**Kick-off: three-tray restaurant serving robot**

Restaurant groups are short of floor staff and want a robot that carries dishes from kitchen to table. They lease it from regional dealers, whose technicians work on site with hand tools. A drive wheel, the battery and the control electronics must come out with the outer covers left on. Plan for 2,000 robots a year.

What it has to do:
- Carry three trays of 10 kg each, all loaded at once. Each takes a 330 mm round platter and dishes 150 mm high. The top tray lies 700 to 900 mm above the floor. Guests reach the trays from behind and from both sides.
- Stay within 550 x 550 mm on plan, 1,300 mm in height and 55 kg empty. Turn round on the spot within a 600 mm circle.
- Drive at 1.2 m/s and stop from that speed, fully loaded, within 0.6 m on a dry floor. Climb 4° ramps and cross 5 mm sills with a full load.
- Run 12 hours on a charge, and recharge within 4 hours from the dealers' existing 25.6 V, 9 A chargers.
- Sense people and chair legs all round, close to the floor.
- Offer a 10-inch touch screen and an emergency stop to anyone standing beside it.

What it has to survive:
- A guest leaning on a tray's rim with 100 N, pushing the top of the screen with 100 N, or striking the stop with 150 N. Nothing may break or stay bent.
- Indoor use on hard floors that may be greasy. Drinks spilled on it must not reach the electronics.

We assemble, machine and weld in house. Our suppliers cover plastics, rubber, castings, forgings, sheet metal, extrusions, glass, textiles, surface treatment, circuit boards and the usual catalogue parts.

# The design

**1. Loads that size everything**

I budget 49.3 kg empty, so 79.3 kg laden.
- Ramp: 79.3 × 9.81 × sin 4° = 54 N, or 2.2 N m at each of two 165 mm wheels.
- Tray root: 98 N at 0.19 m plus a 100 N lean at 0.39 m gives about 58 N m.
- Screen: 100 N acts 1.14 m above the floor.

**2. Turning within 600 mm**

Two driven wheels, 360 mm apart, stand on the middle line of a round base, with castors ahead and behind. An axle 150 mm further back would save a pair of castors, but the front would then sweep about 400 mm from it, an 800 mm circle. With the axle in the middle, the farthest corner, on the rear foot, sweeps about 287 mm.

**3. Keeping the driven tyres loaded**

Six wheels on a rigid frame lose grip on an uneven floor. Sprung drive wheels keep one load whatever the trays carry. Set to 100 N each, they give 60 N of grip at friction 0.3, barely above the ramp's 54 N.

So each drive wheel shares a rocker with a rear castor. The wheel is 74 mm ahead of the pivot. The castor's contact trails 87 mm behind it, so the tyre takes 87/161 = 54% of the pivot's load. I estimate 155 N on each tyre laden, to be weighed. That gives 93 N of grip at friction 0.3.

The pivot lies 60 mm above the floor, behind the axle, so braking presses the tyre down. An oil damper 120 mm from the pivot limits travel to 8.5 mm out and 11.5 mm in, or about 5 mm down and 7 mm up at the wheel.

The rocker is 19.05 mm S235 plate. Pivot and axle seat are bored in one set-up, so they are parallel.

**4. Motors inside the wheels**

Between a rocker and the battery's guide there is less than 30 mm, too little for a geared motor. A gearless hub motor needs none of that width. It gives 5 N m rated and 12 N m peak at 139 rpm, which is 1.2 m/s.

Braking at rated torque gives 2 × 5/0.0825 = 121 N, and 1.2²/(2 × 121/79.3) = 0.47 m.

The fixed axle is C45. With 155 N acting 44.5 mm outside the rocker, bending at its clamped flat is 26 MPa. Two 6002 bearings carry the wheel.

**5. Seeing all round through a slot**

A lidar on top would miss chair legs, and one at the front would miss what is behind. I split the body with a slot 47.5 mm high and hang the lidar in its middle. Four 18 mm steel uprights carry everything above, inside slim sleeves. Each sleeve hides about 8° of the view.

**6. Trays open on three sides**

A rack with four posts is stiff but stands in the guests' way. One column at the front leaves sides and rear free.

Inside it, two 20 x 30 x 2 mm steel tubes are welded to rails that run back across the deck. A push on the screen with both upper trays loaded puts 113 N m on the tubes at their lower screw holes, about 51 MPa.

The upper trays sit on die-cast A380 arms, each held by four M6 screws. The lowest stands on a sheet-steel bridge on the deck. Under each 3 mm PC-ABS tray floor, a 3.04 mm aluminium plate carries the load out towards the rim.

**7. Screen and stop**

The head leans back 22.5° with its centre 1,054 mm up. A 6.35 mm aluminium bracket carries the display. At its upper fixing screws the 100 N push gives 28.5 N m over 544 mm³, or 52 MPa.

The same push tips the robot. On its castors alone it would go over, empty, at no more than about 72 N. So a foot of 6.35 mm steel, 90 mm wide, runs out under the skirt to 285 mm behind the middle, 14 mm above the floor. Where a 4° ramp meets the floor, it needs (285 − 127) × tan 4° = 11 mm. The robot rocks back at no more than 37 N, by 3.8° until it stands on the foot. Its centre of mass, about 0.3 m up, is then 274 mm ahead of the foot's end, so it goes over at 484 × 0.274/1.15 = 115 N. At 100 N the foot carries about 370 N, which gives 49 MPa at its fold. It sticks out 50 mm behind the skirt at toe height; whether guests trip on it has to be tried.

The stop button has two contacts. One drops the drive supply and makes the drive boards brake, and the other tells the computer.

**8. Spills**

The deck's top is a 1° cone with upstands at its holes and a dam along the column. Foam tape closes the joints at the column's foot and round the arm roots. The base is closed on top, with collars round the posts. Switch and charge socket are IP67 units behind a silicone cover. Power, drive and light driver boards are to be varnished, which the model doesn't specify yet.

**9. Energy**

A 25.6 V, 30 Ah lithium iron phosphate pack holds 768 Wh, or 64 W for 12 hours. Computer, display, sensors and lamps take about 33 W, which leaves 31 W for driving and light strips. The pack lies low in the base.

**10. Making 2,000 a year**

- Shells, trays, neck and head: injection moulded in ABS or PC-ABS. The main shells have 3 mm walls, with draft and rounded inside corners.
- Tray arms and hub covers: die-cast, at 4,000 and 8,000 a year. Bearing seats are turned and threads tapped.
- Plates, brackets and rockers: laser-cut, and folded where needed. The volume doesn't pay for stamping dies.
- Axles, pins, rims, uprights and spacers: turned.
- Tyres, mats and port cover: moulded in rubber or silicone.
- Flat panes and base cover: laser-cut from plastic sheet.
- Bought: motor parts, bearings, dampers, castors, battery, computer, display, lidar, cameras, switches and rubber buffers.

**11. Cables**

Motor leads leave through the hollow axle, loop down to allow for rocker travel, and rise to one drive board per wheel. Looms climb beside the two front uprights and end in plugs on a board in the deck. From there others go up the column.

**12. Assembly and service**

1. Build the hub wheels on the bench, with the seal and end cap last.
2. Weld ribs, pivot brackets, rear foot, damper towers and nuts to the chassis plate. Fit uprights, dampers and rockers.
3. Clamp in the wheels from below, then fit electronics and castors.
4. Cable the open base, lower its shell and cover, and fit the battery with its hatch.
5. Add deck plate, lidar, column frame, column back, tray support and deck shell.
6. Fit head bracket, cameras, neck and screen, then close column and head.
7. Bolt on the arms and add trays and mats.

For service, raise the robot or lay it down. Four screws free the electronics plate, four the battery hatch, and two each wheel, with one more for the clip on its leads. The plate comes down first, past front castors turned forward, so that the motor leads can be unplugged.

**13. Check against the brief**

- Payload, 3 x 10 kg: frame and fixings are sized for it; to be tested.
- Platter 330 mm: met, 370 mm between column side and rear rim.
- Dishes 150 mm: met, about 174 mm at the worst place, under an arm's root.
- Top tray height: met, 801 mm, between 700 and 900 mm. Access from three sides: met, as the only column stands at the front.
- Size: met, 470 x 531 x 1,160 mm within 550 x 550 x 1,300 mm. Turning circle: met, about 574 of 600 mm.
- Mass: met on budget, 49.3 of 55 kg. The brakes, the range sensors and whatever the screen push still needs may add 5.7 kg at most.
- Speed: to be tested. 1.2 m/s takes 139 rpm. The motor's rated 150 W at 5 N m amount to about 286 rpm, which should leave room for tyre squash and a low battery, but its speed under load has to be confirmed.
- Stopping: 0.47 m calculated, plus 0.12 m for each 0.1 s of delay; to be tested. On a greasy floor, 93 N of grip gives 0.61 m at best, and I expect about 0.7 m. The brief sets its 0.6 m for a dry floor only.
- Ramp: met on torque, 2.2 against 5 N m, and on grip, about 87 against 54 N at friction 0.3, though driving takes 10 N off each tyre. There is no holding brake, so without power the robot creeps on a slope. Each drive wheel needs a spring-applied brake for more than 2.2 N m; room and current for it have to be worked out.
- Sills: to be tested. From rest, the front castors need about 200 N and dry grip gives less than 186 N. At 0.3 m/s the robot brings 3.6 J against the 1.3 J needed to lift its front, but the blow pitches it forward onto the castors and uses up part of that. If halted against a sill, the computer backs it off for a run-up, at a speed that laden tests have to find.
- Running time: to be tested against the 64 W mean.
- Charging: 30/9 = 3.3 hours, plus any taper; to be tested. The existing chargers' plugs must fit the five-pin socket and bridge its fifth pin. The dealers have yet to tell us; if the plugs don't, an adapter is needed.
- Sensing all round: missed in four sectors of about 8°, which the robot's own movement must uncover. It is blind there when it sets off, so each sector needs its own range sensor in the base's wall. Its place beside the upright, its pane and its lead from a shell that comes off have to be worked out.
- Screen and stop: met, 10.1 inches with its centre 1,054 mm up, and a button on top of the head at 1,160 mm.
- Tray lean: to be tested. I expect the rim to sink 3 to 4 mm.
- Screen push: missed if it is sudden. Bracket and frame hold, at 52 of about 160 MPa and 51 of 235 MPa, and on its rear foot the empty robot stands up to 115 N if the push builds up; to be tested. But if 100 N comes at once and follows the head, rocking back gathers about 4 J, and less than 1 J then takes the robot over. What cures that, weight low in the base or a head that yields, has to be worked out. The model that follows has neither this cure nor the wheel brakes nor the four range sensors asked for in this list, and can't be released without them.
- Stop blow, 150 N: to be tested on the moulded head.
- Spills from above: to be tested. The base is open to the floor, so it must not be hosed.
- Service with covers on: met for wheels, battery and the electronics in the base, but a battery change needs the robot lifted or laid down. At 49.3 kg that takes two people and a padded stand, still to be designed. Missed for the light driver board, which lies under the deck shell: it must move to the base, unless the buyer doesn't count it as control electronics.

design.py (build123d, millimetres) builds the pieces and their assembly, and ends with product, the parts list, where each made piece names the folder of its shop programs. Its other words: bodies: what moves as one, the first standing still; joins: how the copies of a body hold; joints: a tree, each at 0 in the pose drawn; stops: copies that meet at the end of a range; loops: pins that close a linkage; rolls: how it runs on the floor; cables: drawn only; order: each copy with the way it comes from, and how far; show: about six seconds of the product at work; along: threaded on before the wire is fixed; carries: the load of its use; yearly: how many are made in a year; spec: the ratings, loads, sizes and flows of such a product; drives: what moves each axis; tools: tool points with their payload. Part 1 of 4:

FILE: design.py
"""Three-tray restaurant serving robot on two hub wheels, each of which shares a rocker with a rear castor.

It faces -y, and the origin lies on the floor under the middle of the base.
"""

import math
from functools import cache

from build123d import *


# Mouldings
WALL = 3
THIN_WALL = 2.5
DRAFT = 1
CORNER_R, ROOT_R = WALL / 2, 0.6  # inside corners between walls, and at the roots of ribs and lips
SHUT_OFF_LEAN = 3  # the least lean where a mould's cavity shuts on its core
SEAM = 0.5
PLAY = 0.25  # round a pane or panel that is set into a moulding

# Base shell
SKIRT_R, SKIRT_Z, SKIRT_TOP = 235, 27, 45
SKIRT_STEP = 7
BASE_R, BASE_LEAN = 230.5, 2  # the wall just over the skirt, and its lean in degrees
BASE_TOP = 192
TOP_R, TOP_FRONT, TOP_FRONT_R, TOP_BLEND_R = 207, 172, 265, 150  # the top face: a circle, flattened at the front
BASE_CREASE = (110, 175, 45, 6)  # height at the front and at the sides, angle of the change, its spread
CREASE_R = 8
COVER_T, COVER_LAND = 2.5, 4
SPIGOT_D, DECK_SPIGOT_D = 6, 5
SLIT_W, SLIT_H, SLIT_Z, SLIT_PANE = 76, 8, 122, 1.5
SLIT_R, SLIT_LEAN = 213, 15  # the recessed wall that the slit lies in
SLIT_LENSES, SLIT_LENS_H = [(0, 12, 4), (-27, 8, 3), (27, 8, 3)], 0.8  # x, width and height of each; how far they stand out of the pane
RECESS_W, RECESS_Z, RECESS_FLANK = 124, 102.5, 35
RECESS_CORNER_R, RECESS_BLEND_R = 30, 4
PORT_W, PORT_H, PORT_Z, PORT_RIM_Y = 36, 58, 136, 225.6
PORT_Y, PORT_BACK_Y, PORT_WALL = 218.5, 221, 3  # the floor of the port's recess and the back of its flange
PORT_UNITS_Z, PANEL_HOLE = (151.5, 125.5), 16.2  # for the 16 mm barrels of power switch and charge socket
FLAP_T, FLAP_SKIRT, FLAP_GRIP, FLAP_PULL = 1.8, (1.5, 3.5), 0.3, 14  # the port's cover: its skirt, how tight that is, and how far it pulls out
TETHER_D, TETHER_KNOB, TETHER_Z = 2.4, (4, 2.5), 113.3
CAP_D, CAP_H = 18, 3.2
PILLARS = [(-71, -146), (71, -146), (-140, 120), (140, 120)]

# Posts in the lidar slot
POST_R, POST_ANGLES = 196, (52, -52, 157, -157)
POST_W, POST_L, POST_CORNER, POST_WALL = 26, 36, 9, 1.8
POST_FOOT_Z, POST_DRAFT = 168, 0.6
COLLAR_W, COLLAR_H = 3, 2
LIDAR_D, LIDAR_Z = 43, 199

# Deck
DECK_R, DECK_Z, DECK_TOP, DECK_TOP_R = 227, 239, 329, 184
DECK_CREASE = (236, 302, 35.5, 4.8)
RING_R, RING_EDGE_R, RING_FOOT_R, RING_TOP = 182.5, 5, 1, 338.5
DOME_TOP, DOME_FALL = 338, 1  # the top within the ring sheds spills by this slope in degrees
DAM_W, SCREW_PAD_D, SCREW_PAD_Z = 2.2, 10, 336.5  # upstands round its openings and under its screws
SEAL_T, SEAL_GAP = 3, 2  # foam tape at the column's foot and round the tray arms, and the gap that it closes
DECK_SEAM_Y, DECK_TONGUE_X = -178, 104
UNDERSIDE_Z = DECK_Z + SEAM
UNDERSIDE_RINGS = (130, 168)  # radii of its stiffening ribs, clear of collars and bosses

# Column
COLUMN_W, COLUMN_Z, COLUMN_TOP = 240, 237, 948
COLUMN_END_R, COLUMN_CORNER_R, COLUMN_EDGE_R = 260, 90, 8
COLUMN_SPLIT_Y = -204
FRONT_CROWN = (-238, 330, 830, 300)  # y of the face, radius across, height where it curls in, radius of the curl
BACK_CROWN = (-165, 260, 885, 90)
BACK_FLAT_Y = -167
GATE_D, GATE_H = 4.2, 2.5  # what is left of the sprue behind the panel
STRIP_X, STRIP_Z, STRIP_L, STRIP_SWEEP = 99.5, 602.5, 403, 20
STRIP_GATE_W, GATE_RELIEF = 10, 0.7  # a diffuser's gate, and the pocket for its vestige in the rim of the column's back

# Head and neck, in the head's own axes: x across, y up the screen, z out of it
HEAD_Y, HEAD_Z, HEAD_LEAN = -181, 1054, 22.5
HEAD_W, HEAD_H, HEAD_CORNER_R = 288, 194, 38
HEAD_SIDE_R, HEAD_TOP_R = 420, 1100
BEZEL_T, BEZEL_EDGE_R, BEZEL_RIM = 10, 3.5, 6.5
HEAD_T, HEAD_TAPER, HEAD_BACK_R = 34, 25, 10
SCREEN_W, SCREEN_H, GLASS_T = 219, 131, 1.1
SCREEN_PANEL = (233, 145, 6)  # bonded behind the glass
BEZEL_LIP_AT, BEZEL_LIP_T, BEZEL_LIP_H = 4.85, 1.4, 3  # enters the head's back
BEZEL_GATE = (14, 1.2)  # the flat that is left where the gate is cut off, behind the neck
BEZEL_SCREWS, BEZEL_PILOT_L = [(x, up) for x in (-121, 121) for up in (-35, 35)], 14
POD_W, POD_TOP, POD_BACK_Y, POD_CHIN_Z, POD_ROOT_Z, POD_CHIN_L = 156, 1133, -80, 1100, 1060, 62
STOP_X, TOP_CAMERA_X, POD_Y = 45, -42, -106
TOP_PANE_D, TOP_HOLE_D = 34, 20
NECK_W, NECK_SET, NECK_NOSE, NECK_EDGE_R = 108, 3, 178, 5
NECK_LIP, NECK_CHIN = (-245, 877), (-237, 863)  # y and z of the ends of the depth camera's face
THROAT_Y, THROAT_Z = -172, 905
PAD_W, PAD_END, PAD_H = 52, 159, 1.5
LENS_D, LENS_AT = 14, 134
EYE_W, EYE_H, PANE_T = 88, 6.5, 1  # the depth camera's window

# Trays
TRAY_R, TRAY_Y, TRAY_FLAT = 205, 10, 172
TRAY_LEVELS = (341, 567, 793)
TRAY_H, TRAY_SKIRT_T = 19, 2.6
TRAY_PLATE_T, TRAY_PEG_D = 3.04, 10  # the plate that carries the floor out to the rim, and the pegs that locate it
TRAY_FLOOR = TRAY_PLATE_T + WALL
TRAY_EDGE = 0.6
NOTCH_ANGLE, NOTCH_W = 59, 46
MAT_T, MAT_INSET, MAT_RIB_H, MAT_RIB_PITCH = 1.6, 4.8, 0.7, 9
BUFFER_D, BUFFER_H = 18, 10
BUFFERS = [(x, y) for x in (-92, 92) for y in (-110, 110)]  # about the tray's middle
BUFFER_SEATS = [(x, y + TRAY_Y) for x, y in BUFFERS]
ARM_W, ARM_END_Y, ARM_H, ARM_BEAM, ARM_WALL = 210, 165, 14, 26, 4
ARM_SHOULDER_Y, ARM_CORNER_R = -118, 28
ROOT_W, ROOT_H, ROOT_T, ROOT_DROP, ROOT_DRAFT = 124, 60, 5.5, 12, 0.8
ROOT_BOLTS = (100, 40)

# Castors and chassis
CASTOR_D, CASTOR_W, CASTOR_WHEEL_W, CASTOR_H, CASTOR_TRAIL = 50, 47, 12, 61, 17
CASTOR_HEAD_D, CASTOR_HEAD_H, CASTOR_SEAT, CASTOR_AXLE_D = 36, 10, 6, 8
FRONT_CASTOR, REAR_CASTOR = (100, -152), (109, 144)  # as far out as they can swivel within the skirt
SPACER_D = 32  # between a front castor and the chassis
CHASSIS_R, CHASSIS_T, CHASSIS_Z = 225, 6.35, 78
FLOOR = CHASSIS_Z + CHASSIS_T  # top of the chassis plate
RIB_X, RIB_Y, RIB_H, RIB_NOSE = 102, (-92, 168), 25, (30, 8)  # carries a pivot's load past the openings to the uprights
REAR_FOOT_W, REAR_FOOT_Y, REAR_FOOT_Z = 90, (166, 206, 285), 14  # y of its start, its leg and its end; its height over the floor, for ramps and sills
UPRIGHT_D, UPRIGHT_SHIFT = 18, 5
PILLAR_D = 10
PLATE_R, PLATE_T, PLATE_Z, PLATE_FRONT_Y = 216, 6.35, 252, -176
CABLE_SLOT, CABLE_SLOT_AT = (20, 12), 10.5
DECK_FLOOR = PLATE_Z + PLATE_T  # top of the deck plate
SHEET, HEAVY_SHEET = 1.9, 3.04

# Hub wheel, about its own axis, z outward from its middle
WHEEL_D, TYRE_W, TRACK = 165, 44, 360
RIM_D, RIM_BORE, RIM_W = 140, 126, 38
RIM_PCD, RIM_SCREWS, RIM_THREAD = 133, 6, 10
HUB_D, HUB_FLANGE_T, HUB_BOSS_D, HUB_NOSE_D = 144, 4, 39, 34
BEARING_BORE, BEARING_D, BEARING_W, BEARING_AT = 15, 32, 9, 8  # 6002
SEAL_D, SEAL_W = 26, 7
HUB_END = BEARING_AT + BEARING_W + 1 + SEAL_W
AXLE_COLLAR_D, AXLE_SEAT_D, AXLE_SEAT_AT = 20, 17, 2
AXLE_BORE, AXLE_FLAT = 8, 6
AXLE_EXIT_AT = -3
PRESS, STATOR_PRESS = 0.02, 0.03  # interference of the bearings in their covers, and of the stator on its seat
SLIDE = 0.01  # play of the bearings on the axle, g6
WAVE_WASHER, WAVE_H, WAVE_FREE = (15.2, 20, 0.4), 1, 1.3  # takes up their end play; its height when fitted and when free
LEAD_IN = 0.5  # chamfer of turned ends
STATOR_D, STATOR_YOKE_D, STATOR_BORE, STATOR_STACK, STATOR_SLOTS = 119, 82, 70, 20, 27
MAGNET_T, MAGNET_W, MAGNET_POLES = 3, 22, 30

# Suspension, y and z from the axle
# Each arm is a rocker with a hub wheel ahead of its pivot and a castor behind, so that the tyres take their share of any payload.
# The pivot lies low and behind the axle: braking presses the tyres down.
SWING_X, SWING_T, SWING_BOSS = 126, 19.05, 12
PIVOT, PIVOT_D, BUSH_D, BUSH_L, BUSH_LEAD = (74, -22.5), 10, 12, 7, 1
BRACKET_REACH, JIG_HOLES_Y, JIG_HOLE_D = 16, (-9, 9), 6.5  # each side of the pivot; pins through the holes place the bracket for welding
CLAMP_PITCH, CLAMP_L, CLAMP_T, SEAT_FLARE = 28, 40, 12.7, 1  # the axle cap's two screws are class 8.8, tightened to 8 N m
TAIL_END, PAD_T, PAD_LAP = 122, 9.53, 14  # the castor's pad is welded round the arm's end
TOOLING_HOLE = (98, -22.5)  # with the damper's eye, it holds the arm for boring
DAMPER_EYE, DAMPER_L, DAMPER_PIN_D, EYE_D = (-46, -22.5), 82, 6, 6.1
DAMPER_D, DAMPER_ROD_D, DAMPER_W = 16, 6, 26
FORK_TOP, FORK_INSIDE, FORK_L = 17, 20.2, 22
FORK_GRIP, TOWER_GRIP = 27, 33
DAMPER_OUT, DAMPER_IN, BUMP_H = 8.5, 11.5, 6
TOWER_Y, TOWER_OVER, TOWER_FOOT = -78, 9.5, 14
BAY_X, BAY_Y, ARM_SLOT_X, ARM_SLOT_END, LEAD_SLOT_X, LEAD_SLOT_Y = 148, 89, 111, 55, 104, 12  # the chassis' openings for wheel, arm and motor leads
GUARD_W, GUARD_H, GUARD_R, GUARD_T, GUARD_FOOT, GUARD_NOTCH = 55, 95, 80, 2, (34, 17), (24, 22)
GUARD_BOLTS = [(18, -99), (18, 99)]

# Battery and electronics in the base; both go in from below
# The pack holds eight prismatic 30 Ah cells of 20 x 100 x 140 side by side, with its board and plugs ahead of them.
BATTERY, BATTERY_Y, BATTERY_Z, BATTERY_RECESS, BATTERY_PLAY = (168, 192, 123), 64, 58, (45, 30, 24), 1
BATTERY_GRIP, BATTERY_HANDLE = (110, 56, 12), (20, 2)  # the pocket in its underside, and the webbing across it
STRAP_W, STRAP_FOOT, STRAP_BOLTS, GUIDE_W, GUIDE_H = 120, 13, (189, 96), 50, 45
FOAM, FOAM_R, FOAM_T, FOAM_GAP = (120, 100), 6, 4, 2.8
HATCH_T, HATCH_BOLTS, HATCH_EDGE, HATCH_FLOOR = 2.28, (194, 68), 7, (156, 172)
WINDOW = [(99, -42), (99, -72), (92, -72), (92, -117), (64, -117), (64, -202)]  # half of the opening that the electronics go in through; the motor's leads rise in its ear
CARRIER_T, CARRIER_BOLTS, CARRIER_LAP, CARRIER_EAR = 6.35, [(102, -104), (30, -211)], 2, (90.5, -74)
DRIVE_BOARD, DRIVE_BOARDS = (88, 70), [(-46, -80), (46, -80)]
POWER_BOARD, POWER_BOARD_AT = (124, 68), (0, -160)
DRIVER_BOARD, DRIVER_BOARD_AT = (120, 60), (0, -68)
BOARD_T, BOARD_MARGIN, STANDOFF_H = 1.6, 4.5, 10
BOARD_CORNER_R, BOARD_HOLE_D = 2, 3.2
BOARD_Z, SHELF_POST_H = CHASSIS_Z + STANDOFF_H, 40
SHELF_Z = BOARD_Z + BOARD_T + SHELF_POST_H + HEAVY_SHEET  # top of the computer's shelf
COMPUTER, COMPUTER_Y, COMPUTER_BOLTS = (124, 68, 30), -80, (136, 28)
RANGER, RANGER_Y, RANGER_PITCH = (44, 16, 16), -192, 54
MOTOR_CLIP_AT, PORT_CLIP_AT = (106, -26), (120, 112)  # screws of the clips on the motors' leads, under the chassis, and on the rear panel's
PORT_PLUGS, PORT_PLUG_AT, WAY_PITCH = {"Charge": 3, "Switch": 2}, (28, 190), 4.2  # ways of the rear panel's plugs, and the mouth of their receptacles
PLUG_H, PLUG_DEPTH, PLUG_GRIP, RECEPTACLE_L, RECEPTACLE_WALL, RECEPTACLE_PITCH = 6, 9, 10, 20, 1.5, 23
TIE_Z, TIE_L, TIE, TIE_HEAD = 160, 29, (3.6, 1.2), (6.4, 4.6, 6.2)  # holds the looms to a front upright

# Column frame and what it carries
TUBE_W, TUBE_H, TUBE_WALL, TUBE_R = 20, 30, 2, 3
TUBE_X, TUBE_BACK_Y, TUBE_TOP = 75, -188, 865
RAIL_END_Y = 150
FOOT_L, FOOT_W, FOOT_T, FOOT_BOLT_X, FEET_Y = 224, 40, 4.76, 100, (-120, 120)
BAR_T = 6.35
RAIL_Z = DECK_FLOOR + FOOT_T
ROOT_Y = TUBE_BACK_Y + BAR_T  # the face that the tray arms are bolted to
CROSS_W, CROSS_H = 152, 60
CROSS_LEVELS = (*(z - BUFFER_H - ROOT_DROP for z in TRAY_LEVELS[1:]), TUBE_TOP - CROSS_H / 2)
MAST_BOLTS = (44, 40)
CLIP_BOLT_X, CLIP_W, CLIP_T, CLIP_REACH, LOOM_D, STOP_LEAD_D = 33, 10, 1.2, 8, 7, 3
SUPPORT_X, SUPPORT_L, SUPPORT_FOOT, SUPPORT_T = 118, 244, 20, 2.28
SUPPORT_SCREWS = [(x, y) for x in (-50, 50) for y in (-90, 110)]
UNDERSIDE_SCREWS = [(x, y) for x in (-165, 165) for y in (-60, 80)] + [(0, -160), (0, 176)]
SPEAKERS, SPEAKER_D, SPEAKER_H = [(-42, 62), (42, 62)], 40, 5.5
LAMP, LAMP_LENS, SLOT_LAMP_X = (58, 14, 5), (48, 7), 100
FOOD_LAMPS_Z = (492, 718, 874)
LIDAR_FLANGE_D, LIDAR_PCD = 66, 55
PANEL_SCREWS = [(side * x, z) for x, z in ((45, 370), (45, 660), (88, 888)) for side in (-1, 1)]
PANEL_SEAT_Y, WELL_D = -206, 9
BACK_SCREWS_Z = (430, 690)
RIVET_NUT_HOLE, RIVET_NUT_HEAD, CLINCH_HOLE = 6, (9, 1), 5.4  # all for M4
LED_BOARD, LED_X, LED_Y, LED_HOLES = (12, 380), 105, -202, (-150, 0, 150)
MAST_W, MAST_TOP_W, MAST_T, MAST_TAB_Z, MAST_TAB_END_Y = 92, 116, 6.35, 1104, -94
MAST_FRONT_Y = TUBE_BACK_Y - MAST_T
VESA = 75
HEAD_SCREWS = [(x, up) for x in (-50, 50) for up in (-24, 8)]
NECK_SCREWS = [(-36, 928), (36, 928)]
CAMERA, CAMERA_SCREW_PITCH, CAMERA_SET = (24, 24, 12), 16, 22
DEPTH_CAMERA, DEPTH_SET = (82, 14, 14), 6
CAMERA_BRACKET_W, CAMERA_BOLTS_Z = 28, (811, 823)
ANTENNA, ANTENNA_X = (14, 60, 0.5), 95
LEAD_HOLE_D = 14
LEAD_HOLES = [(-40, 20), (40, 20), (-100, -45), (100, -45)]  # through the deck plate, to speakers and slot lamps
STOP_D, STOP_COLLAR, STOP_RISE, STOP_TRAVEL = 28, 12, 27, 4

# Sockets on the boards, from each board's middle
POWER_SOCKETS = {"battery": (44, 26), "charge": (55, -14), "left drive": (14, 28), "right drive": (-14, 28), "switch": (-20, -29), "stop": (32, -29), "lights": (14, -29), "computer": (-41, -29), "left control": (8, -19), "right control": (-8, -19)}
DRIVE_SOCKETS = {"supply": (0, -29), "phases": (0, 29), "halls": (-22, 30), "encoder": (22, 30), "bus": (24, -30.5), "control": (-20, -30.5)}
DRIVER_SOCKETS = {
    "base lidar": (-44, -24), "base head": (-24, -24), "supply": (0, -24), "base stop": (24, -24), "base speakers": (43, -24), "lidar": (-44, -15), "head": (-24, -15), "stop": (24, -15),
    "right speaker": (-46, 25), "right lamp": (-34, 25), "right strip": (-18, 25), "food lamps": (0, 25), "left strip": (18, 25), "left lamp": (34, 25), "left speaker": (46, 25),
}
LED_SOCKET = (0, -176)
WIRE_D, STRIP_WIRE_D = 1.1, 0.8  # over the insulation; the JST SH plug of an LED board takes AWG 28, up to 0.8

# Screw heads by thread: across, high, key
CAP_HEADS = {5: (8.5, 5, 4), 6: (10, 6, 5), 10: (16, 10, 8)}
BUTTON_HEADS = {4: (7.6, 2.2, 2.5), 5: (9.5, 2.75, 3), 6: (10.5, 3.3, 4), 8: (14, 4.4, 5)}
PAN_HEADS = {2.9: (5.5, 2.4), 3: (5.6, 2.4), 3.5: (6.6, 2.9)}
TAPPING_CLEARANCE, COUNTERSINK_D = 3.9, 9.4
CLEARANCE = {3: 3.4, 4: 4.5, 5: 5.5, 6: 6.6, 8: 9, 10: 10.5}

HEAD = Plane((0, HEAD_Y, HEAD_Z), x_dir=(1, 0, 0), z_dir=(0, -math.cos(math.radians(HEAD_LEAN)), math.sin(math.radians(HEAD_LEAN))))
POD = Plane((0, POD_Y, POD_TOP)).rotated((-DRAFT, 0, 0))
POSTS = [Rot(0, 0, angle) * Pos(0, -POST_R) for angle in POST_ANGLES]
UP = (Align.CENTER, Align.CENTER, Align.MIN)
DOWN = (Align.CENTER, Align.CENTER, Align.MAX)
FROM_BELOW = (Align.CENTER, Align.MIN)


# ---------------------------------------------------------------- sketches and features that recur


def slope(degrees):
    return math.tan(math.radians(degrees))


def facing(point, way):
    """A place at the point, with its z along the way."""
    return Plane(point, z_dir=way).location


def across(y, way=-1):
    """The upright plane at y that looks forward (-1) or back (1); its second axis points up."""
    return Plane((0, y, 0), x_dir=(-way, 0, 0), z_dir=(0, way, 0))


def on_head(up, out):
    """y and z of a point given up the screen and out of it."""
    point = HEAD.from_local_coords((0, up, out))
    return point.Y, point.Z


def outline(plane, *corners):
    """A closed outline through corners (u, v); a third number rounds that corner."""
    with BuildSketch(plane) as sketch:
        Polygon(*(corner[:2] for corner in corners), align=None)
        for u, v, *radius in corners:
            if radius and radius[0]:
                fillet(sketch.vertices().sort_by_distance((u, v, 0))[0], radius[0])
    return sketch.sketch


def grid(width, height, at=(0, 0)):
    """The corners of a rectangle."""
    return [(at[0] + u * width / 2, at[1] + v * height / 2) for u in (-1, 1) for v in (-1, 1)]


def bent(plane, thickness, radius, *points):
    """The section of a bent sheet, from the corners of its middle line."""
    line = [Vector(*point) for point in points]
    ways = [(b - a).normalized() for a, b in zip(line, line[1:])]
    ways = [ways[0], *ways, ways[-1]]
    sides = []
    for side in (1, -1):
        corners = []
        for point, before, after in zip(line, ways, ways[1:]):
            corner = point + (before + after).rotate(Axis.Z, 90) * (side * thickness / 2 / (1 + before.dot(after)))
            turn = side * before.cross(after).Z
            corners.append((corner.X, corner.Y, 0 if abs(turn) < 1e-6 else radius if turn > 0 else radius + thickness))
        sides += corners[::side]
    return outline(plane, *sides)


def mirrored(*corners):
    """The corners of a right half, followed by those of the left."""
    return [*corners, *((-corner[0], *corner[1:]) for corner in reversed(corners))]


def stadium(plane, width, height, at=(0, 0)):
    with BuildSketch(plane) as sketch:
        with Locations(at):
            SlotOverall(max(width, height), min(width, height), rotation=90 * (height > width))
    return sketch.sketch


def pad(plane, width, height, radius, at=(0, 0)):
    with BuildSketch(plane) as sketch:
        with Locations(at):
            RectangleRounded(width, height, radius)
    return sketch.sketch


def pegs(places, d, length, draft=DRAFT):
    """Bosses or core pins that are d across at each place and thicken along its z."""
    with BuildPart() as cones:
        with Locations(*places):
            Cone(d / 2, d / 2 + length * slope(draft), length, align=UP)
    return cones.part


def bores(places, d, depth):
    """Plain holes that go in against the z of each place."""
    with BuildPart() as holes:
        with Locations(*places):
            Cylinder(d / 2, depth, align=DOWN)
    return holes.part


# ---------------------------------------------------------------- the skin; inset gives the room inside it


def wall_radius(z):
    return BASE_R - (z - SKIRT_TOP - SKIRT_STEP) * slope(BASE_LEAN)


def deck_radius(z):
    return DECK_R - (z - DECK_Z) * slope(BASE_LEAN)


def top_radius(angle):
    """The base's top edge at an angle from the front."""
    shift = TOP_FRONT_R - TOP_FRONT
    front = math.sqrt(TOP_FRONT_R**2 - (shift * math.sin(angle)) ** 2) - shift * math.cos(angle)
    return (front**-60 + TOP_R**-60) ** (-1 / 60)


def shoulder(top_z, top_r, crease, wall_r, low_z, inset):
    """The sloping face from a top edge down through a crease that dips at the front."""
    front_z, side_z, middle, spread = crease

    def point(degrees, z):
        angle = math.radians(degrees)
        crease_z = front_z + (side_z - front_z) / (1 + math.exp((middle - min(abs(degrees), 360 - degrees)) / spread))
        r = top_r(angle) + (wall_r(crease_z) - top_r(angle)) * (top_z - z) / (top_z - crease_z) - 0.8 * inset
        return Vector(r * math.sin(angle), -r * math.cos(angle), z - 2 * inset / 3)

    def stretch(start, end, z):
        ways = [point(at + 0.5, z) - point(at - 0.5, z) for at in (start, end)]
        angles = [start + (end - start) * k / 6 for k in range(7)]
        return Edge.make_spline([point(at, z) for at in angles], ways, parameters=angles, scale=False)

    joints = (-165, -135, -95, -68, -40, -18, 18, 40, 68, 95, 135, 165, 195)
    return Solid.make_loft([Wire([stretch(start, end, z) for start, end in zip(joints, joints[1:])]) for z in (low_z, top_z)], ruled=True)


def base_shoulder(inset):
    return shoulder(BASE_TOP, top_radius, BASE_CREASE, wall_radius, SKIRT_Z - 10, inset)


def top_outline(z, inset):
    with BuildSketch(Plane.XY.offset(z)) as sketch:
        Circle(TOP_R - inset)
        with Locations((0, TOP_FRONT_R - TOP_FRONT)):
            Circle(TOP_FRONT_R - inset, mode=Mode.INTERSECT)
        fillet(sketch.vertices().filter_by(lambda corner: corner.Y < -1), TOP_BLEND_R - inset)
    return sketch.sketch


def post_prism(z, grow, length, taper):
    """A post's section, grown all round, drawn up (or down, if length is negative) from z and narrowing on its way."""
    start = Plane.XY.offset(z) if length > 0 else Plane.XY.offset(z).reverse()
    with BuildPart() as prism:
        extrude(pad(start, POST_W + 2 * grow, POST_L + 2 * grow, POST_CORNER + grow), abs(length))
        if taper:
            draft(prism.faces().filter_by(Plane.XY, reverse=True), start, taper)
    return prism.part


def at_posts(shape):
    return [post * shape for post in POSTS]


def slit_wall(inset):
    """The cone that the front slit lies in."""
    reach, r = 50, SLIT_R - inset / math.cos(math.radians(SLIT_LEAN))
    with BuildPart() as cone:
        with Locations((0, 0, SLIT_Z)):
            Cone(r + reach * slope(SLIT_LEAN), r - reach * slope(SLIT_LEAN), 2 * reach)
    return cone.part


def slit_recess(grow):
    with BuildPart() as recess:
        low, half = RECESS_Z - grow, RECESS_W / 2 + grow
        extrude(outline(across(-SKIRT_R, 1), *mirrored((half, low, RECESS_CORNER_R + grow), (half + 8, low + 70))), 40, taper=RECESS_FLANK)
        add(slit_wall(grow), mode=Mode.SUBTRACT)
        floor = recess.faces().filter_by(GeomType.CONE).sort_by(SortBy.AREA)[-1]
        fillet(floor.edges().filter_by(lambda edge: edge.bounding_box().min.Z < SLIT_Z + 20), RECESS_BLEND_R + grow)
    return recess.part


@cache
def base_body(inset):
    step = SKIRT_TOP - inset / 2
    with BuildPart() as body:
        revolve(outline(Plane.XZ, (0, SKIRT_Z), (SKIRT_R - inset, SKIRT_Z), (SKIRT_R - inset - 0.7, step, 4 - inset), (BASE_R - inset, step + SKIRT_STEP, 1 + inset), (wall_radius(BASE_TOP + 5) - inset, BASE_TOP + 5), (0, BASE_TOP + 5)), Axis.Z)
        add(base_shoulder(inset), mode=Mode.INTERSECT)
        fillet(body.edges().filter_by(lambda edge: edge.bounding_box().min.Z > BASE_CREASE[0] - 10 and edge.bounding_box().max.Z < BASE_CREASE[1] + 5), CREASE_R - inset)
        add(slit_recess(inset), mode=Mode.SUBTRACT)
        if inset:
            split(bisect_by=Plane.XY.offset(BASE_TOP - COVER_T - inset), keep=Keep.BOTTOM)
            fillet(body.faces().sort_by(Axis.Z)[-1].edges(), CORNER_R)
        else:
            fillet(body.edges(Select.NEW), RECESS_BLEND_R)
    return body.part


@cache
def deck_body(inset, flare=0):
    """With a flare, its wall leans so many degrees more, from the crease down."""
    low = DECK_Z - 20
    wall = [(deck_radius(z) - inset + (DECK_CREASE[1] - z) * slope(flare), z) for z in (low, RING_TOP)]
    with BuildPart() as body:
        revolve(outline(Plane.XZ, (0, low), *wall, (0, RING_TOP)), Axis.Z)
        add(shoulder(DECK_TOP, lambda angle: DECK_TOP_R, DECK_CREASE, deck_radius, low - 5, inset), mode=Mode.INTERSECT)
        fillet(body.edges().filter_by(lambda edge: edge.bounding_box().min.Z > low + 1 and edge.bounding_box().max.Z < DECK_CREASE[1] + 5), CREASE_R - inset)
        split(bisect_by=Plane.XY.offset(DECK_Z), keep=Keep.TOP)
        ring_r, top_z = RING_R - inset, DOME_TOP - inset
        revolve(outline(Plane.XZ, (0, DECK_TOP - 5), (ring_r + 0.4, DECK_TOP - 5), (ring_r - 0.4, top_z - (ring_r - SPIGOT_D) * slope(DOME_FALL), RING_EDGE_R - inset), (SPIGOT_D, top_z), (0, top_z)), Axis.Z)
        if inset:
            fillet(body.faces().filter_by(Plane.XY).sort_by(Axis.Z)[1].outer_wire().edges(), CORNER_R)
        else:
            fillet(body.edges(Select.NEW), RING_FOOT_R)
    return body.part


def column_outline(plane, inset):
    length = COLUMN_TOP - COLUMN_Z - 2 * inset
    with BuildSketch(plane) as sketch:
        with Locations((0, (COLUMN_Z + COLUMN_TOP) / 2)):
            Rectangle(COLUMN_W - 2 * inset, length + 2)
            SlotOverall(length, 2 * (COLUMN_END_R - inset), rotation=90, mode=Mode.INTERSECT)
        fillet(sketch.vertices().filter_by(lambda corner: abs(corner.X) > 1), COLUMN_CORNER_R - inset)
    return sketch.sketch


@cache
def column_half(way, inset, flare=0):
    """The front (-1) or back (1) of the column: a crowned face that curls in at the top, with a rounded edge. With a flare, its rim starts so much wider and leans more."""
    face_y, crown_r, curl_z, curl_r = FRONT_CROWN if way < 0 else BACK_CROWN
    axis_y, top = face_y - way * crown_r, curl_z + curl_r - inset
    with BuildPart() as half:
        extrude(column_outline(across(COLUMN_SPLIT_Y, way), inset - flare), 50, taper=2 * DRAFT + SHUT_OFF_LEAN * bool(flare))
        revolve(outline(across(axis_y), (0, 0), (crown_r - inset, 0), (crown_r - inset, top, curl_r - inset), (0, top)), Axis((0, axis_y, 0), (0, 0, 1)), mode=Mode.INTERSECT)
        rim = half.edges().filter_by(lambda edge: all(abs(end.Y - COLUMN_SPLIT_Y) > 0.5 for end in edge.vertices()) and edge.bounding_box().size.X < COLUMN_W - 20)
        fillet(rim, COLUMN_EDGE_R - inset)
        if way > 0:
            split(bisect_by=across(BACK_FLAT_Y - inset), keep=Keep.TOP)
    return half.part


def strip_outline(side, inset):
    """A light strip, seen from the front."""
    inner, outer, half = STRIP_X + inset, COLUMN_W / 2 + STRIP_SWEEP, STRIP_L / 2 - inset
    return outline(across(COLUMN_SPLIT_Y + 1), (side * inner, STRIP_Z - half + STRIP_SWEEP, 18), (side * outer, STRIP_Z - half - STRIP_SWEEP), (side * outer, STRIP_Z + half + STRIP_SWEEP), (side * inner, STRIP_Z + half - STRIP_SWEEP, 18))


def head_outline(plane, inset):
    with BuildSketch(plane) as sketch:
        Rectangle(2 * HEAD_W, 2 * HEAD_H)
        for side in (-1, 1):
            with Locations((side * (HEAD_SIDE_R - HEAD_W / 2), 0)):
                Circle(HEAD_SIDE_R - inset, mode=Mode.INTERSECT)
        for side in (-1, 1):
            with Locations((0, side * (HEAD_TOP_R - HEAD_H / 2))):
                Circle(HEAD_TOP_R - inset, mode=Mode.INTERSECT)
        fillet(sketch.vertices().filter_by(lambda corner: abs(corner.X) > 1 and abs(corner.Y) > 1), HEAD_CORNER_R - inset)
    return sketch.sketch


@cache
def head_body(inset):
    """The back of the head: a shallow dish, the pod that carries stop button and top camera, and the throat."""
    rim = HEAD.offset(-BEZEL_T).reverse()
    with BuildPart() as dish:
        extrude(head_outline(rim, inset / math.cos(math.radians(HEAD_TAPER))), HEAD_T - BEZEL_T - inset, taper=HEAD_TAPER)
        fillet(dish.faces().sort_by(Axis(rim.origin, rim.z_dir))[-1].edges(), HEAD_BACK_R - inset)
    with BuildPart() as pod:
        root_y, top_z = POD_BACK_Y - 80, POD_TOP - inset
        extrude(pad(across(root_y, 1), POD_W - 2 * inset, 100, 10 - inset, (0, top_z + (POD_Y - root_y) * slope(DRAFT) - 50)), POD_BACK_Y - root_y - inset, taper=DRAFT)
        fillet(pod.faces().sort_by(Axis.Y)[-1].edges(), 7 - inset)
        chin = Plane((0, POD_BACK_Y, POD_CHIN_Z), x_dir=(1, 0, 0), z_dir=(0, POD_ROOT_Z - POD_CHIN_Z, POD_CHIN_L))
        split(bisect_by=chin.offset(inset), keep=Keep.TOP)
        if inset:
            fillet(pod.faces().filter_by(chin)[0].edges().filter_by(lambda edge: edge.center().Y > root_y + 1), CORNER_R)
        split(bisect_by=HEAD.offset(inset - BEZEL_T - 1), keep=Keep.BOTTOM)
    with BuildPart() as throat:
        extrude(pad(across(COLUMN_SPLIT_Y + SEAM - 2 * inset, 1), NECK_W - 2 * inset, 100, 6 - inset, (0, THROAT_Z + inset + 50)), THROAT_Y - COLUMN_SPLIT_Y - SEAM + inset, taper=DRAFT)
        fillet(throat.faces().sort_by(Axis.Y)[-1].edges(), 4.5 - inset)
        split(bisect_by=rim, keep=Keep.TOP)
    with BuildPart() as body:
        add([dish.part, pod.part, throat.part])
        if not inset:
            fillet(body.edges(Select.NEW), CORNER_R)
    return body.part


def eye_plane():
    """The face under the neck's nose, which the depth camera looks through."""
    (lip_y, lip_z), (chin_y, chin_z) = NECK_LIP, NECK_CHIN
    return Plane((0, (lip_y + chin_y) / 2, (lip_z + chin_z) / 2), x_dir=(1, 0, 0), z_dir=(0, chin_z - lip_z, lip_y - chin_y))


@cache
def neck_body(inset):
    """The neck, running on up into the head."""
    nose_y, nose_z = on_head(-NECK_NOSE, -NECK_SET)
    top = on_head(-HEAD_H / 2 + 20, 0)[1]
    band = Plane((0, *NECK_LIP), x_dir=(1, 0, 0), z_dir=(0, NECK_LIP[1] - nose_z, nose_y - NECK_LIP[0]))
    with BuildPart() as neck:
        extrude(pad(across(COLUMN_SPLIT_Y), NECK_W - 2 * inset, 150, NECK_EDGE_R - inset, (0, NECK_CHIN[1] - 0.6 + inset + 75)), 50, taper=DRAFT)
        for face in (HEAD.offset(-NECK_SET), band, eye_plane()):
            split(bisect_by=face.offset(-inset), keep=Keep.BOTTOM)
        split(bisect_by=Plane.XY.offset(top), keep=Keep.BOTTOM)
        if inset:
            fillet(neck.edges().filter_by(lambda edge: edge.bounding_box().min.Y < NECK_CHIN[0] + WALL), THIN_WALL / 2)
        else:
            fillet(neck.edges().filter_by(lambda edge: edge.bounding_box().max.Y < COLUMN_SPLIT_Y - 1 and edge.bounding_box().min.Z > NECK_LIP[1] - 2 and edge.center().Z < top - 1 and edge.length > 20), 3.5)
    return neck.part


def tray_outline(plane, inset):
    with BuildSketch(plane) as sketch:
        Circle(TRAY_R - inset)
        with Locations((0, inset - TRAY_FLAT)):
            Rectangle(3 * TRAY_R, 3 * TRAY_R, align=FROM_BELOW, mode=Mode.INTERSECT)
        fillet(sketch.vertices().filter_by(lambda corner: corner.Y < -1), 30 - inset)
    return sketch.sketch


# ---------------------------------------------------------------- base and deck covers


def base_openings():
    """The top of the base shell is closed but for the posts, which have collars, and the screws."""
    with BuildPart() as openings:
        add(at_posts(post_prism(BASE_TOP + 5, 0.2, -35, POST_DRAFT)))
        add(bores([Pos(x, y, BASE_TOP) for x, y in PILLARS], 4.5, 8))
    return openings.part


def slit_opening(grow=0):
    with BuildPart() as opening:
        extrude(stadium(across(20 - SLIT_R), SLIT_W + 2 * grow, SLIT_H + 2 * grow, (0, SLIT_Z)), 70)
    return opening.part


def port_opening(grow=0):
    with BuildPart() as opening:
        extrude(stadium(across(PORT_Y - 10, 1), PORT_W + 2 * grow, PORT_H + 2 * grow, (0, PORT_Z)), 70)
    return opening.part


@cache
def base_blank():
    """The base shell's outside: the seat of the cover, its spigot, and a collar round each post."""
    with BuildPart() as collars:
        add(at_posts(post_prism(POST_FOOT_Z - 6, COLLAR_W + 0.5, 35, DRAFT)))
        add(base_shoulder(-COLLAR_H), mode=Mode.INTERSECT)
    with BuildPart() as blank:
        add(base_body(0))
        extrude(top_outline(BASE_TOP - COVER_T, COVER_LAND - 0.3), 2 * COVER_T, mode=Mode.SUBTRACT)
        add(collars.part)
        add(pegs([facing((0, 0, collars.part.bounding_box().max.Z), (0, 0, -1))], SPIGOT_D, 2 * COVER_T))
    return blank.part


def make_base_shell():
    with BuildPart() as shell:
        add(base_blank())
        add(base_body(WALL), mode=Mode.SUBTRACT)
        add([base_openings(), slit_opening(), port_opening()], mode=Mode.SUBTRACT)
    return shell.part


def make_base_cover():
    with BuildPart() as cover:
        extrude(top_outline(0, COVER_LAND), COVER_T)
        add(at_posts(post_prism(0, COLLAR_W + SEAM, COVER_T, 0)), mode=Mode.SUBTRACT)
        with Locations(*PILLARS):
            Hole(4.5 / 2)
        Hole(SPIGOT_D / 2 + SEAM)
    return cover.part


def make_slit_window():
    with BuildPart() as flange:
        add(slit_opening(3.5))
        add(slit_wall(WALL), mode=Mode.INTERSECT)
    with BuildPart() as lenses:
        for x, width, height in SLIT_LENSES:
            extrude(stadium(across(8 - SLIT_R), width, height, (x, SLIT_Z)), 10, taper=DRAFT)
        add(slit_wall(WALL - SLIT_PANE - SLIT_LENS_H), mode=Mode.INTERSECT)
    with BuildPart() as window:
        add(slit_opening(-PLAY))
        add(slit_wall(WALL - SLIT_PANE), mode=Mode.INTERSECT)
        add([flange.part, lenses.part])
        add(slit_wall(WALL + SLIT_PANE), mode=Mode.SUBTRACT)
    return window.part


def wall_inside():
    """The cone inside the base's wall."""
    low, high = SKIRT_TOP + SKIRT_STEP, BASE_TOP
    with BuildPart() as cone:
        with Locations((0, 0, low)):
            Cone(wall_radius(low) - WALL, wall_radius(high) - WALL, high - low, align=UP)
    return cone.part


def port_recess(grow, start):
    """The room that switch and socket stand in, from y = start outward; its walls fall outward, so that it drains."""
    width, height = (size - 2 * (PORT_WALL - grow) for size in (PORT_W, PORT_H))
    with BuildPart() as recess:
        extrude(stadium(across(PORT_RIM_Y), width, height, (0, PORT_Z)), PORT_RIM_Y - start, taper=2 * DRAFT)
    return recess.part


def port_holes():
    with BuildPart() as holes:
        add(bores([facing((0, PORT_Y, z), (0, 1, 0)) for z in PORT_UNITS_Z], PANEL_HOLE, THIN_WALL))
        add(bores([facing((0, PORT_Y, TETHER_Z), (0, 1, 0))], TETHER_D + 0.3, THIN_WALL))
    return holes.part


def make_port_panel():
    """A cup whose flange is bonded behind the wall and whose rim fills the opening."""
    with BuildPart() as panel:
        extrude(stadium(across(PORT_BACK_Y, 1), PORT_W + 8, PORT_H + 8, (0, PORT_Z)), 6, taper=2 * DRAFT)
        add(wall_inside(), mode=Mode.INTERSECT)
        extrude(stadium(across(PORT_RIM_Y - 3, 1), PORT_W - 2 * PLAY, PORT_H - 2 * PLAY, (0, PORT_Z)), 3)
        add(port_recess(THIN_WALL, PORT_Y - THIN_WALL))
        add([port_recess(0, PORT_Y), port_holes()], mode=Mode.SUBTRACT)
    return panel.part

def make_port_cover():
    """Lies flush in the wall. Its skirt seals in the recess; pulled out by its lip, it hangs by its tether."""
    (skirt_t, skirt_l), (knob_d, knob_l), face = FLAP_SKIRT, TETHER_KNOB, PORT_RIM_Y + FLAP_T
    neck = PORT_RIM_Y - PORT_Y + THIN_WALL + FLAP_PULL
    with BuildPart() as cover:
        add(port_recess(FLAP_GRIP, PORT_RIM_Y - skirt_l))
        add(port_recess(FLAP_GRIP - skirt_t, PORT_Y), mode=Mode.SUBTRACT)
        extrude(stadium(across(PORT_RIM_Y, 1), PORT_W - 2 * PLAY, PORT_H - 2 * PLAY, (0, PORT_Z)), FLAP_T)
        extrude(stadium(across(face, 1), 12, 2.5, (0, PORT_Z + PORT_H / 2 - 5)), 2.5, taper=5)
        with BuildPart(facing((0, PORT_RIM_Y, TETHER_Z), (0, -1, 0))):
            Cylinder(TETHER_D / 2, neck, align=UP)
            with Locations((0, 0, neck)):
                Cone(knob_d / 2, TETHER_D / 2 - 0.2, knob_l, align=UP)
    return cover.part


def sleeve_bore():
    return post_prism(0, 0.4 - POST_WALL, POST_FOOT_Z - PLATE_Z, POST_DRAFT)


def make_post_sleeve():
    """Hangs by its flange, whose top is at z = 0."""
    with BuildPart() as sleeve:
        add(post_prism(0, 0.4, POST_FOOT_Z - PLATE_Z, POST_DRAFT))
        add(post_prism(0, COLLAR_W, -2, DRAFT))
        add(sleeve_bore(), mode=Mode.SUBTRACT)
    return sleeve.part


SUPPORT_TOP = TRAY_LEVELS[0] - BUFFER_H
BUFFER_HOLE_D, COLUMN_PLAY, DECK_EDGE_R = BUFFER_D + 4, 1.2, BACK_CROWN[1] + 10


def column_plan(plane, grow, radius):
    """The column's back from above, grown, as an arc of that radius with a flat."""
    way = plane.y_dir.Y
    with BuildSketch(plane) as plan:
        with Locations((0, way * (BACK_CROWN[0] + grow - radius))):
            Circle(radius)
        with Locations((0, way * (BACK_FLAT_Y + grow - DECK_R / 2))):
            Rectangle(3 * DECK_R, DECK_R, mode=Mode.INTERSECT)
    return plan.sketch


def deck_openings():
    """The deck shell's gap for the column, and the holes in its top."""
    top = Plane.XY.offset(RING_TOP + 2).reverse()
    with BuildSketch(top) as plan:
        add(top.to_local_coords(column_plan(top, SEAL_GAP, DECK_EDGE_R)))
        for side in (-1, 1):
            with Locations((side * (DECK_TONGUE_X + 60), -DECK_SEAM_Y - COLUMN_PLAY)):
                Rectangle(120, 140, align=FROM_BELOW)
    with BuildPart() as openings:
        extrude(plan.sketch, RING_TOP - DECK_Z + 2, taper=0.7)
        add(pegs([Pos(x, y, SUPPORT_TOP - WALL) for x, y in BUFFER_SEATS], BUFFER_HOLE_D, 4 * WALL))
        add(pegs([Pos(x, y, SUPPORT_TOP - WALL) for x, y in SUPPORT_SCREWS], CLEARANCE[4], 4 * WALL))
    return openings.part


def deck_feet():
    """The bosses by which the deck shell stands on the tray support."""
    return pegs([Pos(x, y, SUPPORT_TOP) for x, y in SUPPORT_SCREWS], SCREW_PAD_D - 1, WALL)


@cache
def deck_skin():
    """The deck's wall. Its top is a shallow cone that holds no liquid, with a dam along the column."""
    foot = Plane.XY.offset(DOME_TOP - WALL - 2)
    with BuildPart() as dam:
        extrude(column_plan(foot, SEAL_GAP + DAM_W, DECK_EDGE_R), RING_TOP - foot.origin.Z, taper=DRAFT)
        with Locations(foot):
            Cone(RING_R - 1, RING_R - 1.4, 2 * WALL, align=UP, mode=Mode.INTERSECT)
    with BuildPart() as skin:
        add([deck_body(0), dam.part])
        for d, z, points in ((BUFFER_HOLE_D + 2 * DAM_W, RING_TOP, BUFFER_SEATS), (SCREW_PAD_D, SCREW_PAD_Z, SUPPORT_SCREWS)):
            add(pegs([facing((x, y, z), (0, 0, -1)) for x, y in points], d, z - foot.origin.Z))
        add(pegs([facing((0, 0, RING_TOP), (0, 0, -1))], DECK_SPIGOT_D, WALL))  # root of the sprue
        add(deck_body(WALL), mode=Mode.SUBTRACT)
    return skin.part


def make_deck_shell():
    with BuildPart() as shell:
        add([deck_skin(), deck_feet()])
        add(deck_openings(), mode=Mode.SUBTRACT)
    return shell.part


def make_foot_seal():
    """Foam tape on the deck shell's edge, at its free thickness."""
    low, crown_r = Plane.XY.offset(DECK_Z), BACK_CROWN[1]
    with BuildPart() as seal:
        extrude(column_plan(low, SEAL_T, crown_r + SEAL_T), RING_TOP - DECK_Z)
        extrude(column_plan(low, 0, crown_r), RING_TOP - DECK_Z, mode=Mode.SUBTRACT)
        with Locations((0, DECK_SEAM_Y, DECK_Z)):
            Box(2 * DECK_TONGUE_X - 8, 60, RING_TOP - DECK_Z, align=UP, mode=Mode.INTERSECT)
        add(deck_skin(), mode=Mode.INTERSECT)
    return seal.part


def make_deck_underside():
    """Its lower face is at z = 0."""
    reach, floor = PLATE_Z - UNDERSIDE_Z, Plane.XY.offset(THIN_WALL)
    with BuildPart() as underside:
        with BuildSketch():
            Circle(DECK_R - WALL - 0.6)
            with Locations((0, 22)):
                Circle(DECK_R + 13, mode=Mode.INTERSECT)
            with Locations((0, COLUMN_SPLIT_Y + SEAM)):
                Rectangle(124, 40, align=(Align.CENTER, Align.MAX), mode=Mode.SUBTRACT)
        extrude(amount=THIN_WALL)
        add(at_posts(post_prism(THIN_WALL, COLLAR_W, reach - THIN_WALL - 2, DRAFT)))  # collars that hold the sleeves up against the deck plate
        add(pegs([facing((x, y, reach), (0, 0, -1)) for x, y in UNDERSIDE_SCREWS], 7.5, reach - 1))
        fillet([edge for root in underside.faces().sort_by_distance(floor.origin)[0].inner_wires() for edge in root.edges()], THIN_WALL / 2)
        for r in UNDERSIDE_RINGS:
            revolve(outline(Plane.XZ, *((r + x, *rest) for x, *rest in mirrored((2, 1), (2, THIN_WALL), (0.9, THIN_WALL, ROOT_R), (0.7, 2 * THIN_WALL)))), Axis.Z)
        add(at_posts(post_prism(reach, 0.75, -reach, DRAFT)), mode=Mode.SUBTRACT)
        add(bores([Pos(x, y, reach) for x, y in UNDERSIDE_SCREWS], 2.8, reach - 2), mode=Mode.SUBTRACT)
        with BuildSketch(floor):  # seats of the speakers
            with Locations(*SPEAKERS):
                Circle(SPEAKER_D / 2 + 2)
                Circle(SPEAKER_D / 2 + 0.2, mode=Mode.SUBTRACT)
        extrude(amount=2)
        with BuildSketch():
            Circle(LIDAR_D / 2 + SEAM)
            with Locations(*SPEAKERS):
                for ring, count in ((0, 1), (7, 6), (14, 12)):
                    with PolarLocations(ring, count):
                        Circle(1.5)
            with Locations((-SLOT_LAMP_X, 0), (SLOT_LAMP_X, 0)):
                SlotOverall(LAMP_LENS[0] + 0.4, LAMP_LENS[1] + 0.4, rotation=90)
        extrude(amount=THIN_WALL, mode=Mode.SUBTRACT)
    return underside.part


# ---------------------------------------------------------------- column covers


def neck_notch(way, low_z):
    return pad(across(COLUMN_SPLIT_Y - way, way), NECK_W + 2 * SEAM, 150, NECK_EDGE_R + SEAM, (0, low_z - SEAM + 75))


def panel_openings():
    with BuildPart() as openings:
        for side in (-1, 1):
            extrude(strip_outline(side, 0), 45)
        extrude(neck_notch(-1, NECK_CHIN[1] - 0.6), 45)
    return openings.part


def panel_bosses():
    with BuildPart() as bosses:
        add(pegs([facing((x, PANEL_SEAT_Y, z), (0, -1, 0)) for x, z in PANEL_SCREWS], 7, 35, 0.7))
        add(column_half(-1, WALL / 2), mode=Mode.INTERSECT)
        for x, z in PANEL_SCREWS:
            depth = 24 if z < FRONT_CROWN[2] else 11
            with Locations(facing((x, PANEL_SEAT_Y, z), (0, 1, 0))):
                Cone(1.4 - depth * slope(0.6), 1.4, depth, align=DOWN, mode=Mode.SUBTRACT)
    return bosses.part


def column_gap():
    """What the column takes out of the deck's front; it widens to the rear, where the mould shuts along its edge."""
    depth = DECK_SEAM_Y - COLUMN_SPLIT_Y + SEAM
    with BuildPart() as gap:
        extrude(column_outline(across(COLUMN_SPLIT_Y - SEAM), WALL / 2), 40)
        extrude(column_outline(across(DECK_SEAM_Y), -SEAM - depth * slope(SHUT_OFF_LEAN)), depth, taper=SHUT_OFF_LEAN)
        extrude(pad(across(DECK_SEAM_Y), 2 * DECK_TONGUE_X + 4, 100, 1, (0, DECK_Z + 80)), 10, taper=SHUT_OFF_LEAN)
    return gap.part


def cheek_parting():
    """A shallow cone that falls inward from the cheeks' lower edge; the panel's mould parts on it."""
    r, reach = DECK_R - THIN_WALL, 80
    with BuildPart() as cone:
        with Locations((0, 0, DECK_Z)):
            Cone(r - reach, r, reach * slope(SHUT_OFF_LEAN + DRAFT), align=DOWN)
    return cone.part


PANEL_GATE = facing((0, FRONT_CROWN[0] + WALL, STRIP_Z), (0, 1, 0))


def make_column_panel():
    """The white front of the column; its two cheeks close the front of the deck."""
    with BuildPart() as cheeks:
        add(deck_body(0))
        add(deck_body(WALL), mode=Mode.SUBTRACT)
        split(bisect_by=across(DECK_SEAM_Y - SEAM / 2), keep=Keep.TOP)
        add(column_gap(), mode=Mode.SUBTRACT)
    with BuildPart() as root:  # behind the cheeks the rim is drafted towards the core
        extrude(column_outline(across(COLUMN_SPLIT_Y - 24, 1), -SEAM), 24, taper=DRAFT)
        with BuildPart(mode=Mode.INTERSECT):
            add([deck_body(WALL / 2), cheek_parting()])
    with BuildPart() as panel:
        add([column_half(-1, 0), root.part])
        add(column_half(-1, WALL), mode=Mode.SUBTRACT)
        add(panel_openings(), mode=Mode.SUBTRACT)
        add(panel_bosses())
        add(cheeks.part)
        with Locations(PANEL_GATE * Pos(0, 0, -1)):
            Cylinder(GATE_D / 2, GATE_H + 1, align=UP)
        with Locations(PANEL_GATE * Pos(0, 0, GATE_H)):
            Cone(0, GATE_D / 2, GATE_D / 2 * slope(31), align=DOWN, mode=Mode.SUBTRACT)
    return panel.part


def make_diffuser():
    x, y, reach = STRIP_X - 8, COLUMN_SPLIT_Y - 1.5, 40
    with BuildPart() as flange:  # taped behind the panel's edge
        extrude(outline(Plane.XY.offset(STRIP_Z), (x, y), (x, y - reach), (x + reach, y - reach)), (STRIP_L - 3 * STRIP_SWEEP) / 2, both=True)
        add(column_half(-1, WALL), mode=Mode.INTERSECT)
        add(column_half(-1, WALL + 1.3), mode=Mode.SUBTRACT)
    with BuildPart() as diffuser:
        extrude(strip_outline(1, 0.3), 45)
        add(column_half(-1, 0), mode=Mode.INTERSECT)
        add(column_half(-1, WALL), mode=Mode.SUBTRACT)
        add(flange.part)
    return diffuser.part


def back_wells():
    """Places of the screw wells in the column's back, on the faces that they bear on."""
    return [facing((x, PANEL_SEAT_Y, z), (0, 1, 0)) for x, z in PANEL_SCREWS] + [facing((side * TUBE_X, TUBE_BACK_Y + RIVET_NUT_HEAD[1], z), (0, 1, 0)) for z in BACK_SCREWS_Z for side in (-1, 1)]


def root_outline(plane, grow, z=0):
    """A tray arm's flange from behind, for an arm whose top is at z; it is widest at the die's parting."""
    half, top, bottom = ROOT_W / 2 + grow, z - ROOT_DROP + ROOT_H / 2 + grow, z - ROOT_DROP - ROOT_H / 2 - grow
    return outline(plane, *mirrored((half - 0.6, bottom, 6 + grow), (half, z - ARM_H), (half - 0.6, top, 6 + grow)))


def root_collars(grow):
    """The throats in the column's back that the arms' seals press on, grown from their inside."""
    with BuildPart() as collars:
        for z in TRAY_LEVELS[1:]:
            extrude(root_outline(across(ROOT_Y + SEAM, 1), SEAL_GAP + grow, z - BUFFER_H), BACK_FLAT_Y - ROOT_Y, taper=-DRAFT)
    return collars.part


def back_bosses():
    led_places = [facing((side * LED_X, LED_Y, STRIP_Z + z), (0, 1, 0)) for side in (-1, 1) for z in LED_HOLES]
    with BuildPart() as bosses:
        add(pegs(back_wells(), WELL_D + 4, 45))
        add([pegs(led_places, 6, 20), root_collars(2)])
        with BuildPart(mode=Mode.INTERSECT):
            add(column_half(1, WALL / 2))
            extrude(column_outline(across(COLUMN_SPLIT_Y), 2 * WALL), 10)
        with Locations(*led_places):
            Cone(1.2, 1.2 - 9.5 * slope(0.6), 9.5, align=UP, mode=Mode.SUBTRACT)
    return bosses.part


def gate_relief():
    """Room in the rim of the column's back for what is left of the diffusers' gates."""
    with BuildPart() as relief:
        extrude(pad(across(COLUMN_SPLIT_Y, 1), COLUMN_W + 2 * WALL, STRIP_GATE_W + 4, 1, (0, STRIP_Z)), GATE_RELIEF, taper=15)
    return relief.part


def back_openings():
    inside = across(BACK_FLAT_Y + 5)
    with BuildPart() as openings:
        add(pegs([well * Pos(0, 0, THIN_WALL) for well in back_wells()], WELL_D, 45))
        add(bores([well * Pos(0, 0, THIN_WALL) for well in back_wells()], 4.3, THIN_WALL))
        add(root_collars(0))
        for z in FOOD_LAMPS_Z:
            extrude(stadium(inside, LAMP_LENS[0] + 0.4, LAMP_LENS[1] + 0.4, (0, z)), 5 + WALL)
        add(gate_relief())
        extrude(pad(inside, NECK_W + 2.5, 150, 7, (0, THROAT_Z - 1.2 + 75)), BACK_FLAT_Y + 5 - COLUMN_SPLIT_Y, taper=DRAFT)
        extrude(pad(inside, 2 * TUBE_X + TUBE_W + 5, 150, 3, (0, RAIL_Z + TUBE_H + 2.5 - 75)), BACK_FLAT_Y + 5 - COLUMN_SPLIT_Y, taper=DRAFT)
    return openings.part


def make_column_back():
    with BuildPart() as back:
        add(column_half(1, 0))
        add(column_half(1, WALL), mode=Mode.SUBTRACT)
        add(back_bosses())
        add(back_openings(), mode=Mode.SUBTRACT)
    return back.part


# ---------------------------------------------------------------- neck and head


def neck_blank():
    """The neck's outside, with the raised pad round its lens."""
    with BuildPart() as blank:
        add(neck_body(0))
        top = -HEAD_H / 2 + 12
        extrude(pad(HEAD.offset(-NECK_SET), PAD_W, PAD_END + top, 6, (0, (top - PAD_END) / 2)), PAD_H, taper=35)
    return blank.part


def neck_openings():
    lens_y, lens_z = on_head(-LENS_AT, -NECK_SET)
    with BuildPart() as openings:
        extrude(stadium(across(eye_plane().origin.Y - 12, 1), EYE_W + 1, EYE_H + 1, (0, eye_plane().origin.Z + 0.5)), 18, taper=2 * DRAFT)
        with Locations(facing((0, lens_y + 6, lens_z), (0, -1, 0))):
            Cone(LENS_D / 2, LENS_D / 2 + 0.6, 16, align=UP)
    return openings.part


def neck_bosses():
    places = [facing((x, MAST_FRONT_Y, z), (0, -1, 0)) for x, z in NECK_SCREWS]
    with BuildPart() as bosses:
        add(pegs(places, 7, 45, 0.7))
        split(bisect_by=HEAD.offset(-NECK_SET - 1), keep=Keep.BOTTOM)
        with Locations(*places):
            Cone(1.4, 1.4 - 30 * slope(0.6), 30, align=UP, mode=Mode.SUBTRACT)
    return bosses.part


def neck_trim():
    """Where the neck is left open: under the head, and inside the column. The faces on which the mould shuts lean."""
    (top_y, top_z), lean = on_head(-HEAD_H / 2 - SEAM, -BEZEL_T), slope(SHUT_OFF_LEAN)
    half, front_y, rear_y = CAMERA_BRACKET_W + 1, eye_plane().origin.Y + 12, COLUMN_SPLIT_Y + 1
    with BuildPart() as trim:
        extrude(outline(Plane.XY.offset(NECK_CHIN[1] - 5), *mirrored((half, front_y, 3), (half + (rear_y - front_y) * lean, rear_y))), 8)
        split(bisect_by=Plane((0, front_y, NECK_CHIN[1] - 1), z_dir=(0, lean, 1)), keep=Keep.TOP)
        extrude(outline(Plane.YZ, on_head(-HEAD_H / 2 - SEAM, 5), (top_y, top_z), (rear_y, top_z - (rear_y - top_y) * lean), (rear_y, HEAD_Z), on_head(0, 5)), NECK_W, both=True)
    return trim.part


def make_neck():
    with BuildPart() as neck:
        add(neck_blank())
        add(neck_body(THIN_WALL), mode=Mode.SUBTRACT)
        add(neck_bosses())
        add(neck_openings(), mode=Mode.SUBTRACT)
        add(neck_trim(), mode=Mode.SUBTRACT)
    return neck.part


def make_neck_window():
    """The pane in front of the depth camera."""
    with BuildPart() as pane:
        extrude(pad(Plane.XY, EYE_W + 10, EYE_H + 4, 2), PANE_T)
    return pane.part


def make_top_window():
    with BuildPart() as pane:
        Cylinder(TOP_PANE_D / 2, PANE_T, align=UP)
    return pane.part


def bezel_wells():
    """Core the bezel's bosses out from the front, where the glass covers them."""
    return pegs([Pos(x, up, WALL - HEAD_T + BEZEL_PILOT_L) for x, up in BEZEL_SCREWS], 4, HEAD_T - BEZEL_PILOT_L)
